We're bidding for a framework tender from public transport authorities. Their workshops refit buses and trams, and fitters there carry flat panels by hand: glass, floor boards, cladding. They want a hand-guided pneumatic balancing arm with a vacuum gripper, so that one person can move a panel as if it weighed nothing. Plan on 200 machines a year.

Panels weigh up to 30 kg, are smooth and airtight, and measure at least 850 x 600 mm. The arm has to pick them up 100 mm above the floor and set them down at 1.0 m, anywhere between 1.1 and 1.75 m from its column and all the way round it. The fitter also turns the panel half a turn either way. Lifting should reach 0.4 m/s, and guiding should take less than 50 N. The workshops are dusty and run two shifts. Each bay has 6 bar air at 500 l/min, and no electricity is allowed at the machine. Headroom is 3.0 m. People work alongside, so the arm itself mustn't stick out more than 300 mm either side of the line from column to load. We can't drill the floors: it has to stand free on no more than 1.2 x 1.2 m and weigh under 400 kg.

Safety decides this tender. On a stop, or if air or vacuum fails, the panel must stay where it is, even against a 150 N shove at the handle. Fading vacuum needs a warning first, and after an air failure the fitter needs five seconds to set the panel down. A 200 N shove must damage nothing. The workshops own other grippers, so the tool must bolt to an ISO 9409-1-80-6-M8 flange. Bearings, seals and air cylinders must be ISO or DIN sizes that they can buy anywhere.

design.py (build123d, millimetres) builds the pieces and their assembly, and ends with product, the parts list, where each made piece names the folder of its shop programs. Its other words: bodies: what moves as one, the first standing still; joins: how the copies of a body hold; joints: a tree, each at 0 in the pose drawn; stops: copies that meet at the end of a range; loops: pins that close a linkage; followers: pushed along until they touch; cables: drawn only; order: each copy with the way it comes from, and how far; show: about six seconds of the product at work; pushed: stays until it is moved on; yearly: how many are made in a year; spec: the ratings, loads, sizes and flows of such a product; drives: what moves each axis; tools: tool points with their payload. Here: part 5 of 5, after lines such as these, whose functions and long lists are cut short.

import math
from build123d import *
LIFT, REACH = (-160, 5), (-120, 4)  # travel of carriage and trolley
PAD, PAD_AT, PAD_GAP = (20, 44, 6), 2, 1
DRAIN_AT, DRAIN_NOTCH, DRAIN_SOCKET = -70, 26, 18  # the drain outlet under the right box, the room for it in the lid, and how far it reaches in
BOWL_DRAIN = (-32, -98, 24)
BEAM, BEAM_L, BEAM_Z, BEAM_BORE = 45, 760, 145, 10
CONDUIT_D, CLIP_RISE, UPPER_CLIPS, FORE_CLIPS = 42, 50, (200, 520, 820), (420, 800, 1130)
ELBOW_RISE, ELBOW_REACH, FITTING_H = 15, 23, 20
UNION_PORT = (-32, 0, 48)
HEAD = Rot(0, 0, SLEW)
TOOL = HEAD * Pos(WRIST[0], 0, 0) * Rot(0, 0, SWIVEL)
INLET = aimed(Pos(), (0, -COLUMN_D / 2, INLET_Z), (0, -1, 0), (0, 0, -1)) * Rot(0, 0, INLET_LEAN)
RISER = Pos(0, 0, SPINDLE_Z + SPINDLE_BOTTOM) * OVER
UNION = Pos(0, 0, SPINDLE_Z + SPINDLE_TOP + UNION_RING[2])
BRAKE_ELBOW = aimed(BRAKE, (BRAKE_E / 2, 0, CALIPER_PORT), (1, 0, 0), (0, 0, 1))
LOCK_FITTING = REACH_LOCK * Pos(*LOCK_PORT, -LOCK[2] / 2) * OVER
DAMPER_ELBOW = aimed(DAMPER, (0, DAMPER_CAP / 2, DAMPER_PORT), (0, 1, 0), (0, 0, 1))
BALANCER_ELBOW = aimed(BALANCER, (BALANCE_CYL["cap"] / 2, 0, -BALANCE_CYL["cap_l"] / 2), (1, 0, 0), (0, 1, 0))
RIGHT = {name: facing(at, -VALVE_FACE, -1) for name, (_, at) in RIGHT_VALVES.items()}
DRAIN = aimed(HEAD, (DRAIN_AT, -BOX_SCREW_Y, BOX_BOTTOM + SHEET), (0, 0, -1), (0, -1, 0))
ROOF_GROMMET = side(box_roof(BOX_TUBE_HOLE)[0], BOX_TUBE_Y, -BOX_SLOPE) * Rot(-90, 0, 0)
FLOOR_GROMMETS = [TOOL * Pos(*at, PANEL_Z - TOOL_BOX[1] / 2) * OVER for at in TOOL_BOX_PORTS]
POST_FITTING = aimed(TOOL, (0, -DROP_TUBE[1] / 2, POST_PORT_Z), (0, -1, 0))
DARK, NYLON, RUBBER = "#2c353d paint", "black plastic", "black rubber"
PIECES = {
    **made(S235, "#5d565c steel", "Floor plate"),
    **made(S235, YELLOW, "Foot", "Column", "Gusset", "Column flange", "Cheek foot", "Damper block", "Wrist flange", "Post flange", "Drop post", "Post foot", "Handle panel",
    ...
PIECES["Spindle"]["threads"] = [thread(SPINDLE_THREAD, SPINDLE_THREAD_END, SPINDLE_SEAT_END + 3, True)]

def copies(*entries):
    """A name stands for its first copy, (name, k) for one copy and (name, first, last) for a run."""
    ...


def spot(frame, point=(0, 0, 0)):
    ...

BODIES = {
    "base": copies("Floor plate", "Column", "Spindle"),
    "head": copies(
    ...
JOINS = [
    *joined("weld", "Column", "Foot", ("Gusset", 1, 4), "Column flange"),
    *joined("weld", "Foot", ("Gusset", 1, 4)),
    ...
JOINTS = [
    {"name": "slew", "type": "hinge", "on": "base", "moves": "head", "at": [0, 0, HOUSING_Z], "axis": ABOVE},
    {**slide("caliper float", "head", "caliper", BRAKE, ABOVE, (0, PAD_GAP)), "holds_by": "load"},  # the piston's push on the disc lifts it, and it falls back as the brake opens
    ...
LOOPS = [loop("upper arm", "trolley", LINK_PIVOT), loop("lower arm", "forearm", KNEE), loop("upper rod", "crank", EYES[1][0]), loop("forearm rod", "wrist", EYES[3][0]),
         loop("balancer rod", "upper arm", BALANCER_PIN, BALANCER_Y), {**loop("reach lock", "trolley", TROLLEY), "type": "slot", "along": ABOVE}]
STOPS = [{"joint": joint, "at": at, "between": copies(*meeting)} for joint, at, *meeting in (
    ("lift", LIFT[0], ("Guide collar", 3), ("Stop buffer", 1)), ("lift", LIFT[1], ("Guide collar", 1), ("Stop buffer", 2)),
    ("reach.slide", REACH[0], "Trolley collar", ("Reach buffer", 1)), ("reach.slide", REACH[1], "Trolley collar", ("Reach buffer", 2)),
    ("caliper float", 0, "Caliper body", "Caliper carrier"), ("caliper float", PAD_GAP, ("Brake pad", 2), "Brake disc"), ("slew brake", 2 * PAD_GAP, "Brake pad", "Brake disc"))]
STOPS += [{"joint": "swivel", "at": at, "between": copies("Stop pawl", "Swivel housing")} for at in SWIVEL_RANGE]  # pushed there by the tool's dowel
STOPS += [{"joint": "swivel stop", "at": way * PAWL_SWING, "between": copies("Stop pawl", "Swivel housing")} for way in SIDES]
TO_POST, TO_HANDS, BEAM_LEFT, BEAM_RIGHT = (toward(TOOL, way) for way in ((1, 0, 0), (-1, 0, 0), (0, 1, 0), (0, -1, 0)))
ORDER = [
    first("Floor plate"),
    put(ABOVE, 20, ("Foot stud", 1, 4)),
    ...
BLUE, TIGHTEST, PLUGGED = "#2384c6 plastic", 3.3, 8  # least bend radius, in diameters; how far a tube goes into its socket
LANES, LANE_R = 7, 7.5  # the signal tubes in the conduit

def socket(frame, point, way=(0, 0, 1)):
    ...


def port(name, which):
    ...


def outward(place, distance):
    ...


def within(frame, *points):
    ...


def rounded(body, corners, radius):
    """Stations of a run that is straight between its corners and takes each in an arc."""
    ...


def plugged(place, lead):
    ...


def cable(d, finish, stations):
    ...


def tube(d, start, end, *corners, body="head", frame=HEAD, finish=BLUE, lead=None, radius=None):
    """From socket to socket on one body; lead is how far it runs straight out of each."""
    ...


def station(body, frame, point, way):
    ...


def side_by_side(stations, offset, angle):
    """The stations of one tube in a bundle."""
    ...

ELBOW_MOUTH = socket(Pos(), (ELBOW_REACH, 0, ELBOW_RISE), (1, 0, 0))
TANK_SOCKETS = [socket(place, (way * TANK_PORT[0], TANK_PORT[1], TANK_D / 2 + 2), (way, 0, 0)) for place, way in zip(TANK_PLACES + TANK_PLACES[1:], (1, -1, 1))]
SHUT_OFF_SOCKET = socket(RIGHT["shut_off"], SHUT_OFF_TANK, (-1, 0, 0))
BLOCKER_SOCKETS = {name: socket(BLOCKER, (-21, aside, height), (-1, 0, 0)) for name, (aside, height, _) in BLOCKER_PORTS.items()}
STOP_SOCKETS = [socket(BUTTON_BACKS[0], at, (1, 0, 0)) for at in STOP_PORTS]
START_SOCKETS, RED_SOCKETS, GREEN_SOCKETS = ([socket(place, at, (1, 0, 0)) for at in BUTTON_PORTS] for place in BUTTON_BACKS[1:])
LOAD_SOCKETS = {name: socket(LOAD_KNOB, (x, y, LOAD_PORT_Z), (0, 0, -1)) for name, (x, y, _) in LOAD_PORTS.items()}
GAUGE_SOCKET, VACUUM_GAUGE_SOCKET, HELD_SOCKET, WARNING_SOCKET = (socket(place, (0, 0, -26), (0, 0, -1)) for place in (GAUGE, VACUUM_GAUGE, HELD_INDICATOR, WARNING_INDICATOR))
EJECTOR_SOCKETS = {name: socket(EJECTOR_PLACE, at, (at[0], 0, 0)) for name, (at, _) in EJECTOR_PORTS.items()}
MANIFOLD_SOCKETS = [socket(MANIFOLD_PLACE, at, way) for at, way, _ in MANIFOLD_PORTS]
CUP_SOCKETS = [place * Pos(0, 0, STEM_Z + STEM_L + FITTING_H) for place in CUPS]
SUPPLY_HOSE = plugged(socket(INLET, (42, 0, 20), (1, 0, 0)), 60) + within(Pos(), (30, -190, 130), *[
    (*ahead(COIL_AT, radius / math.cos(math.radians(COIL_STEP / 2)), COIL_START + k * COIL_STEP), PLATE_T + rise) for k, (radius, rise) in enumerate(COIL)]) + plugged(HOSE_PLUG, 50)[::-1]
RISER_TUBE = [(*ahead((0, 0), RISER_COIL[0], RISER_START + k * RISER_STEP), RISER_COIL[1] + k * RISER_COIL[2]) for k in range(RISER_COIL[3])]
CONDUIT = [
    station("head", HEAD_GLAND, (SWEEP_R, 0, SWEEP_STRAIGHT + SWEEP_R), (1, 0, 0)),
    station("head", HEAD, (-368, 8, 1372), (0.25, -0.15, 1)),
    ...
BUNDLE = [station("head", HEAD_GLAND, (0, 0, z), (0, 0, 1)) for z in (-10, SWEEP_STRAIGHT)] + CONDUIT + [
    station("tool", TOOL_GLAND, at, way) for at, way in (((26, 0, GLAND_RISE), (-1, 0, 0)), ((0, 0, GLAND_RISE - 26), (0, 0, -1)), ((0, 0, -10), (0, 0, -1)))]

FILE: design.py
def bundled(d, lane, start, end, in_head=(), in_tool=(), *, lead):
    """A tube from the left box through the conduit into the tool box; the supply lies in the middle, and the others in lanes round it."""
    run, bend = side_by_side(BUNDLE, 0 if d == 8 else LANE_R, 360 * lane / LANES), TIGHTEST * d
    before = rounded("head", plugged(start, lead[0]) + within(HEAD, *in_head) + [run[0][1] - run[0][2] * lead[1], run[0][1]], bend)
    after = rounded("tool", [run[-1][1], run[-1][1] + run[-1][2] * lead[2]] + within(TOOL, *in_tool) + plugged(end, lead[3])[::-1], bend)
    return cable(d, BLUE, before[:-1] + run + after[1:])


def to_balancer(start, lead, *slack):
    """The loop outside is long enough for the arm raised, and for the tool drawn in."""
    inside = rounded("head", plugged(start, lead[0]) + [outward(ROOF_GROMMET, -lead[1]), outward(ROOF_GROMMET, 10)], TIGHTEST * 8)
    return cable(8, BLUE, inside + [station("balancer", HEAD, *at) for at in slack] + [station("balancer", BALANCER_ELBOW * ELBOW_MOUTH, (0, 0, -PLUGGED), (0, 0, -1))])


def to_lock(start, lead, *corners):
    """It hangs in a loop under the lock, which rolls along with the reach."""
    fixed = rounded("head", plugged(start, lead) + within(HEAD, *corners), TIGHTEST * 6)
    return cable(6, BLUE, fixed + [station("reach lock", LOCK_FITTING, (0, 0, FITTING_H - PLUGGED), (0, 0, -1))])


def through_floor(d, grommet, start, end, *corners, in_box=(), lead, finish=NYLON, radius=None):
    """From a valve in the tool box down to the beam; lead is the straight run out of the valve, over and under the grommet, and into the end."""
    inside = rounded("tool", plugged(start, lead[0]) + within(TOOL, *in_box) + [outward(grommet, -lead[1]), outward(grommet, 2)], TIGHTEST * d)
    outside = rounded("tool", [outward(grommet, 2), outward(grommet, lead[2])] + within(TOOL, *corners) + plugged(end, lead[3])[::-1], radius or TIGHTEST * d)
    return cable(d, finish, inside[:-1] + outside)


def on_tool(d, start, end, *corners, **words):
    return tube(d, start, end, *corners, body="tool", frame=TOOL, **words)


# Air is the only supply: 6 bar, 400 l/min at most. There is no wire
#   supply     hose 12 > inlet > riser 10 > spindle > rotary union > filter-regulator > check valve > lockable shut-off and dump valve > distributor;
#              the two reservoirs hang on the shut-off valve's outlet, and are dumped with the rest
#   lift       distributor > main regulator > blocking valve > rod side of the lift cylinder; the exhaust throttle limits lowering to 0.6 m/s
#   weight     empty regulator (1.4 bar) or load regulator > selector > unload valve > ramp throttle > pilot reservoir > the main regulator's pilot. A regulator always makes up leaks,
#              and the pressure changes by 1 bar/s at most. The load regulator's knob on the tool box keeps its setting without air, and the gauge beside it reads it:
#              30 kg float at 3.2 bar; its stop at 3.4 bar lifts 33 kg, and the plate tips at 75. For an unknown part it is turned up from its lower stop
#   reach      balance regulator (4.1 bar) > rod side of the balancer, which leaves under 15 N at the tool
#   stop       guard valve > mushroom > latch valve > brake valve, whose own outlet holds the latch over. The mushroom, air under 4.5 bar, a lost vacuum or a tube off in this chain
#              vents the slew caliper (390 N m), the reach lock (250 N at the tool), the damper's stop valve (850 N at the tool) and the blocking valve. Springs close all four,
#              and the latch falls back, so they stay on when the air returns or the mushroom is twisted out
#   start      mushroom > black button > shuttle valve > blocking valve: the cylinder fills against the closed lift brake. Only when it is within 0.15 bar (25 N) of the selected
#              setting does the match valve pass the button's air through the latch to the brake valve
#   grip       green button > grip valve > ejector > manifold > four cups and the drop post, a vacuum reservoir of 0.6 l behind the ejector's check valve
#   held       manifold > vacuum valve (-60 kPa) > red indicator, sense, guard and release valves. A held part lifts nothing by itself: the black button, through the sense valve,
#              sets the selector and the guard to loaded. Both have detents, and only a release sets them back
#   vacuum     with the grip on, less than -55 kPa (3.3 times the load) sounds the whistle and shows the orange indicator, and the arm is still free to set the part down.
#              The guard feeds the stop chain from the supply when empty, and from the vacuum valve when loaded: at -40 kPa (2.4 times), or if the part is lost, all locks
#              and the lift pressure stays. The damper's oil, which never leaves it, holds the tool to 0.7 m/s either way meanwhile
#   release    release valve > red button > unload valve and interlock. While red is held the pilot bleeds down; let go, the balance returns. In the air the load sinks and keeps
#              the cylinder's pressure up; only when the tool rests on the part with 115 N (0.7 bar) does the interlock pass red on: grip off, blow-off, selector and guard to empty.
#              With a part held the release valve takes red's air from the brake valve, so red is dead while the arm is locked
#   air lost   the check valve's inlet tap lets the whistle sound on the reservoirs' air, and they give about nine seconds to set the load down; then all locks.
#              A load left aloft is let down by the buttons of the damper and the bleed valve, which also empties the cylinder for service; after a lost vacuum red then clears the guard
CABLES = [
    # supply
    cable(12, BLUE, rounded("base", SUPPLY_HOSE, 300)),
    tube(10, socket(INLET, (0, 0, -20), (0, 0, -1)), RISER * Pos(0, 0, FITTING_H), *RISER_TUBE, body="base", frame=Pos(), lead=(80, 30)),
    tube(10, socket(HEAD * UNION, UNION_PORT, (-1, 0, 0)), port("unit", "inlet"), (-38, -146, 1237), lead=(38, 41)),
    tube(10, port("unit", "outlet"), port("check", "inlet"), lead=(33, 33)),
    tube(4, socket(RIGHT["unit"], BOWL_DRAIN, (-1, 0, 0)), socket(DRAIN, (0, 0, -DRAIN_SOCKET), (0, 0, -1)), finish=NYLON, lead=(14, 14)),
    tube(10, port("check", "outlet"), port("shut_off", "inlet"), (40, -162, 1151), lead=(27, 26)),
    tube(4, port("check", "outlet_2"), port("alarm", "inlet"), (-16, -148, 1201), lead=(10, 12)),
    tube(4, port("check", "inlet_2"), port("alarm", "pilot"), lead=(14, 14)),
    *[cable(10, BLUE, rounded("head", [outward(place, -PLUGGED) for place in ends], 0)) for ends in (TANK_SOCKETS[:2], (TANK_SOCKETS[2], SHUT_OFF_SOCKET))],
    tube(10, port("shut_off", "outlet"), port("distributor", "inlet"), (-61, -157, 1170), (-61, -8, 1170), (-41, 159, 1148), lead=(31, 29)),
    bundled(8, 0, port("distributor", "tool"), port("tool_distributor", "inlet"), in_head=[(-198, 132, 1173)], lead=(35, 11, 23, 22)),
    cable(CONDUIT_D, RUBBER, CONDUIT),  # it slides in its clips and draws slack from the loop over the elbow; drawn without its corrugation
    # lift and weight
    tube(10, port("distributor", "main"), port("main", "inlet"), lead=(33, 33)),
    tube(10, port("main", "outlet"), BLOCKER_SOCKETS["inlet"], (-20, 134, 1195), (-42, 77, 1151), lead=(49, 11)),
    tube(8, port("distributor", "empty"), port("empty", "inlet"), (-4, 163, 1167), lead=(21, 25)),
    tube(8, port("empty", "outlet"), port("selector", "empty"), lead=(28, 26)),
    on_tool(4, port("tool_distributor", "load"), LOAD_SOCKETS["inlet"], lead=(83, 6)),  # the tubes to the box's wall are long enough to draw it back and unplug them
    on_tool(4, LOAD_SOCKETS["outlet_2"], GAUGE_SOCKET, lead=(28, 7)),
    bundled(4, 0, port("selector", "load"), LOAD_SOCKETS["outlet"], in_head=[(-167, 126, 1201)], in_tool=[(-120, 85, 398)], lead=(15, 4, 5, 21)),
    tube(4, port("selector", "outlet"), port("unload", "inlet"), (-99, 146, 1320), lead=(23, 7)),
    tube(4, port("unload", "outlet"), port("throttle", "inlet"), lead=(14, 14)),
    tube(4, port("throttle", "outlet"), port("pilot_tank", "inlet"), lead=(14, 18)),
    tube(6, port("pilot_tank", "outlet"), port("main", "pilot"), (-15, 163, 1330), lead=(16, 16)),
    # reach
    tube(8, port("distributor", "balance"), port("balance", "inlet"), (-42, 161, 1136), lead=(16, 25)),
    to_balancer(port("balance", "outlet"), (35, 11),
                ((35, 175, 1580), (1, 0.7, 0)), ((85, 240, 1495), (0.5, 0.2, -1)), ((220, 225, 1450), (1, -0.2, 0.3))),
    # stop
    on_tool(4, port("tool_distributor", "guard"), port("guard", "empty"), lead=(36, 11)),
    on_tool(4, port("vacuum", "outlet_2"), port("guard", "held"), lead=(13, 20)),
    on_tool(4, port("guard", "outlet"), STOP_SOCKETS[0], lead=(28, 34)),
    bundled(4, 1, port("latch", "hold"), STOP_SOCKETS[1], in_tool=[(-130, 84, 408), (-152, 1, 452)], lead=(16, 3, 6, 3)),
    tube(4, port("latch", "outlet"), port("brake", "pilot"), lead=(22, 19)),
    tube(8, port("distributor", "brake"), port("brake", "inlet"), lead=(28, 26)),
    tube(4, port("brake", "free"), port("latch", "pilot"), lead=(38, 21)),
    tube(4, port("latch", "pilot_2"), port("shuttle", "free"), lead=(13, 14)),
    tube(4, port("shuttle", "outlet"), BLOCKER_SOCKETS["pilot"], (-59, 83, 1162), lead=(47, 30)),
    tube(8, port("brake", "slew"), BRAKE_ELBOW * ELBOW_MOUTH, (-77, 155, 1169), (-39, 80, 1170), lead=(20, 85), finish=NYLON),
    tube(8, port("brake", "lift"), DAMPER_ELBOW * ELBOW_MOUTH, (-92, 153, 1176), (-59, 73, 1158), (-177, 40, 1082), lead=(23, 243)),
    to_lock(port("brake", "reach"), 14, (-68, 152, 1140), (-47, 159, 1168), (-81, 144, 1200), (-20, 30, 1155)),
    # start
    on_tool(4, STOP_SOCKETS[2], START_SOCKETS[0], (-163, 9, 454), lead=(33, 11)),
    on_tool(4, START_SOCKETS[1], port("sense", "inlet"), lead=(33, 32)),
    bundled(4, 2, port("match", "inlet"), port("sense", "inlet_2"), in_head=[(-210, 134, 1180)], in_tool=[(-116, 76, 403)], lead=(14, 5, 4, 3)),
    tube(4, port("match", "inlet_2"), port("shuttle", "start"), lead=(14, 14)),
    tube(4, port("selector", "outlet_2"), port("match", "setting"), lead=(14, 14)),
    tube(4, port("interlock", "pilot_2"), port("match", "cylinder"), lead=(14, 14)),
    tube(4, port("match", "outlet"), port("latch", "start"), lead=(12, 20)),
    # grip
    on_tool(4, port("tool_distributor", "green"), GREEN_SOCKETS[1], (-146, 29, 337), lead=(9, 6)),
    on_tool(4, GREEN_SOCKETS[0], port("grip", "on"), lead=(7, 32)),
    on_tool(8, port("tool_distributor", "grip"), port("grip", "inlet"), lead=(27, 26)),
    through_floor(8, FLOOR_GROMMETS[0], port("grip", "outlet"), EJECTOR_SOCKETS["inlet"], (-150, 144, 105), lead=(21, 8, 195, 110), finish=BLUE, radius=70),
    on_tool(10, EJECTOR_SOCKETS["vacuum"], MANIFOLD_SOCKETS[5], finish=NYLON, lead=(50, 60), radius=50),
    on_tool(8, MANIFOLD_SOCKETS[0], CUP_SOCKETS[0], (90, 40, 300), finish=NYLON, lead=(60, 90), radius=70),
    on_tool(8, MANIFOLD_SOCKETS[1], CUP_SOCKETS[1], (110, -215, 440), finish=NYLON, lead=(130, 130), radius=70),
    on_tool(8, MANIFOLD_SOCKETS[2], CUP_SOCKETS[2], (-95, 100, 220), finish=NYLON, lead=(56, 80), radius=64),
    on_tool(8, MANIFOLD_SOCKETS[3], CUP_SOCKETS[3], finish=NYLON, lead=(60, 80), radius=70),
    on_tool(8, MANIFOLD_SOCKETS[6], POST_FITTING * Pos(0, 0, FITTING_H), finish=NYLON, lead=(36, 0)),
    # held
    through_floor(6, FLOOR_GROMMETS[1], port("vacuum", "pilot"), MANIFOLD_SOCKETS[4], lead=(22, 9, 94, 40), radius=40),
    on_tool(4, port("tool_distributor", "sensor"), port("vacuum", "inlet"), lead=(14, 14)),
    on_tool(4, port("vacuum", "outlet"), port("sense", "pilot"), lead=(19, 13)),
    on_tool(4, port("sense", "pilot_2"), port("release", "pilot"), lead=(14, 14)),
    on_tool(4, port("release", "pilot_2"), HELD_SOCKET, lead=(26, 7)),
    on_tool(4, port("sense", "outlet"), port("guard", "on"), lead=(16, 20)),
    bundled(4, 3, port("selector", "on"), port("sense", "outlet_2"), lead=(23, 17, 16, 4)),
    # vacuum
    on_tool(4, port("vacuum", "pilot_2"), port("warning", "pilot"), lead=(20, 26)),
    on_tool(4, port("warning", "pilot_2"), VACUUM_GAUGE_SOCKET, lead=(90, 31)),
    on_tool(4, port("grip", "outlet_2"), port("warning", "inlet"), lead=(40, 21)),
    on_tool(4, port("warning", "outlet"), WARNING_SOCKET, lead=(18, 31)),
    # release
    on_tool(4, port("tool_distributor", "release"), port("release", "supply"), (-151, 21, 375), lead=(26, 14)),
    bundled(4, 4, port("shuttle", "free_2"), port("release", "free"), lead=(18, 15, 14, 14)),
    on_tool(4, port("release", "outlet"), RED_SOCKETS[1], lead=(19, 7)),
    bundled(4, 5, port("unload", "pilot"), RED_SOCKETS[0], in_tool=[(-142, -2, 395)], lead=(31, 18, 17, 7)),
    tube(4, port("unload", "pilot_2"), port("interlock", "inlet"), lead=(14, 14)),
    tube(4, BLOCKER_SOCKETS["tap"], port("interlock", "pilot"), (-57, 85, 1176), (-100, 142, 1207), lead=(67, 24)),
    tube(4, port("interlock", "outlet_2"), port("selector", "off"), lead=(23, 12)),
    bundled(4, 6, port("interlock", "outlet"), port("guard", "off"), lead=(16, 7, 24, 11)),
    on_tool(4, port("guard", "off_2"), port("grip", "off"), lead=(13, 14)),
    through_floor(4, FLOOR_GROMMETS[2], port("grip", "off_2"), EJECTOR_SOCKETS["blow_off"], in_box=[(-131, -4, 375)], lead=(6, 10, 26, 20)),
]

product = {
    "name": "Pneumatic balancing manipulator arm with vacuum gripper",
    "yearly": 200,
    "pieces": PIECES,
    "bodies": BODIES,
    "joins": JOINS,
    "joints": JOINTS,
    "loops": LOOPS,
    "stops": STOPS,
    "followers": [{"joint": "swivel stop", "between": copies("Stop pawl", "Tool dowel"), "pushed": True}],
    "drives": [  # hands move every axis, and the cylinders only carry weight or brake; rated is 80% of their force at 6 bar
        {"joint": "lift", "by": copies("Lift cylinder barrel", "Lift cylinder rod"), "rated": 5500, "peak": 6880, "speed": 70, "brake": True},  # the damper's stop valve holds 6000 N
        {"joint": "balancer stroke", "by": copies("Balancer barrel", "Balancer rod"), "rated": 790, "peak": 990, "speed": 100},  # a steady 675 N
        {"joint": "slew brake", "by": copies("Caliper body", "Caliper piston"), "rated": 4000, "peak": 5000, "speed": 50},  # its springs press, and the air opens it
    ],
    "tools": [{"on": "Beam-1", "at": spot(TOOL, (0, 0, BEAM_Z)), "payload_kg": 30}],  # the load hangs lower, on the four cups
    "cables": CABLES,
    "order": ORDER,
    "show": [
        {"move": {"lift": LIFT[1], "reach.slide": 0}, "seconds": 0.4},
        {"move": {"lift": -125, "reach.slide": 0}, "seconds": 1.3},
        {"move": {"lift": -125, "reach.slide": -90, "swivel": -40}, "seconds": 1.1},
        {"move": {"lift": -125, "reach.slide": -90, "slew": -110}, "seconds": 1.4},
        {"move": {"lift": -125, "reach.slide": -20, "swivel": 50}, "seconds": 1},
        {"move": {"lift": 0, "reach.slide": -20, "caliper float": PAD_GAP, "slew brake": 2 * PAD_GAP}, "seconds": 1.2},
    ],
    "spec": {
        "grams": 300000,
        "loads": [{"on": "Handle panel-1", "newtons": 200, "way": TO_POST}],
        "flows": [{"of": "air", "bar": 6, "in": spot(RISER, (0, 0, FITTING_H - 2)), "out": spot(HEAD * UNION, (UNION_PORT[0] + 2, *UNION_PORT[1:])), "bore": 6}],  # through the spindle
    },
}
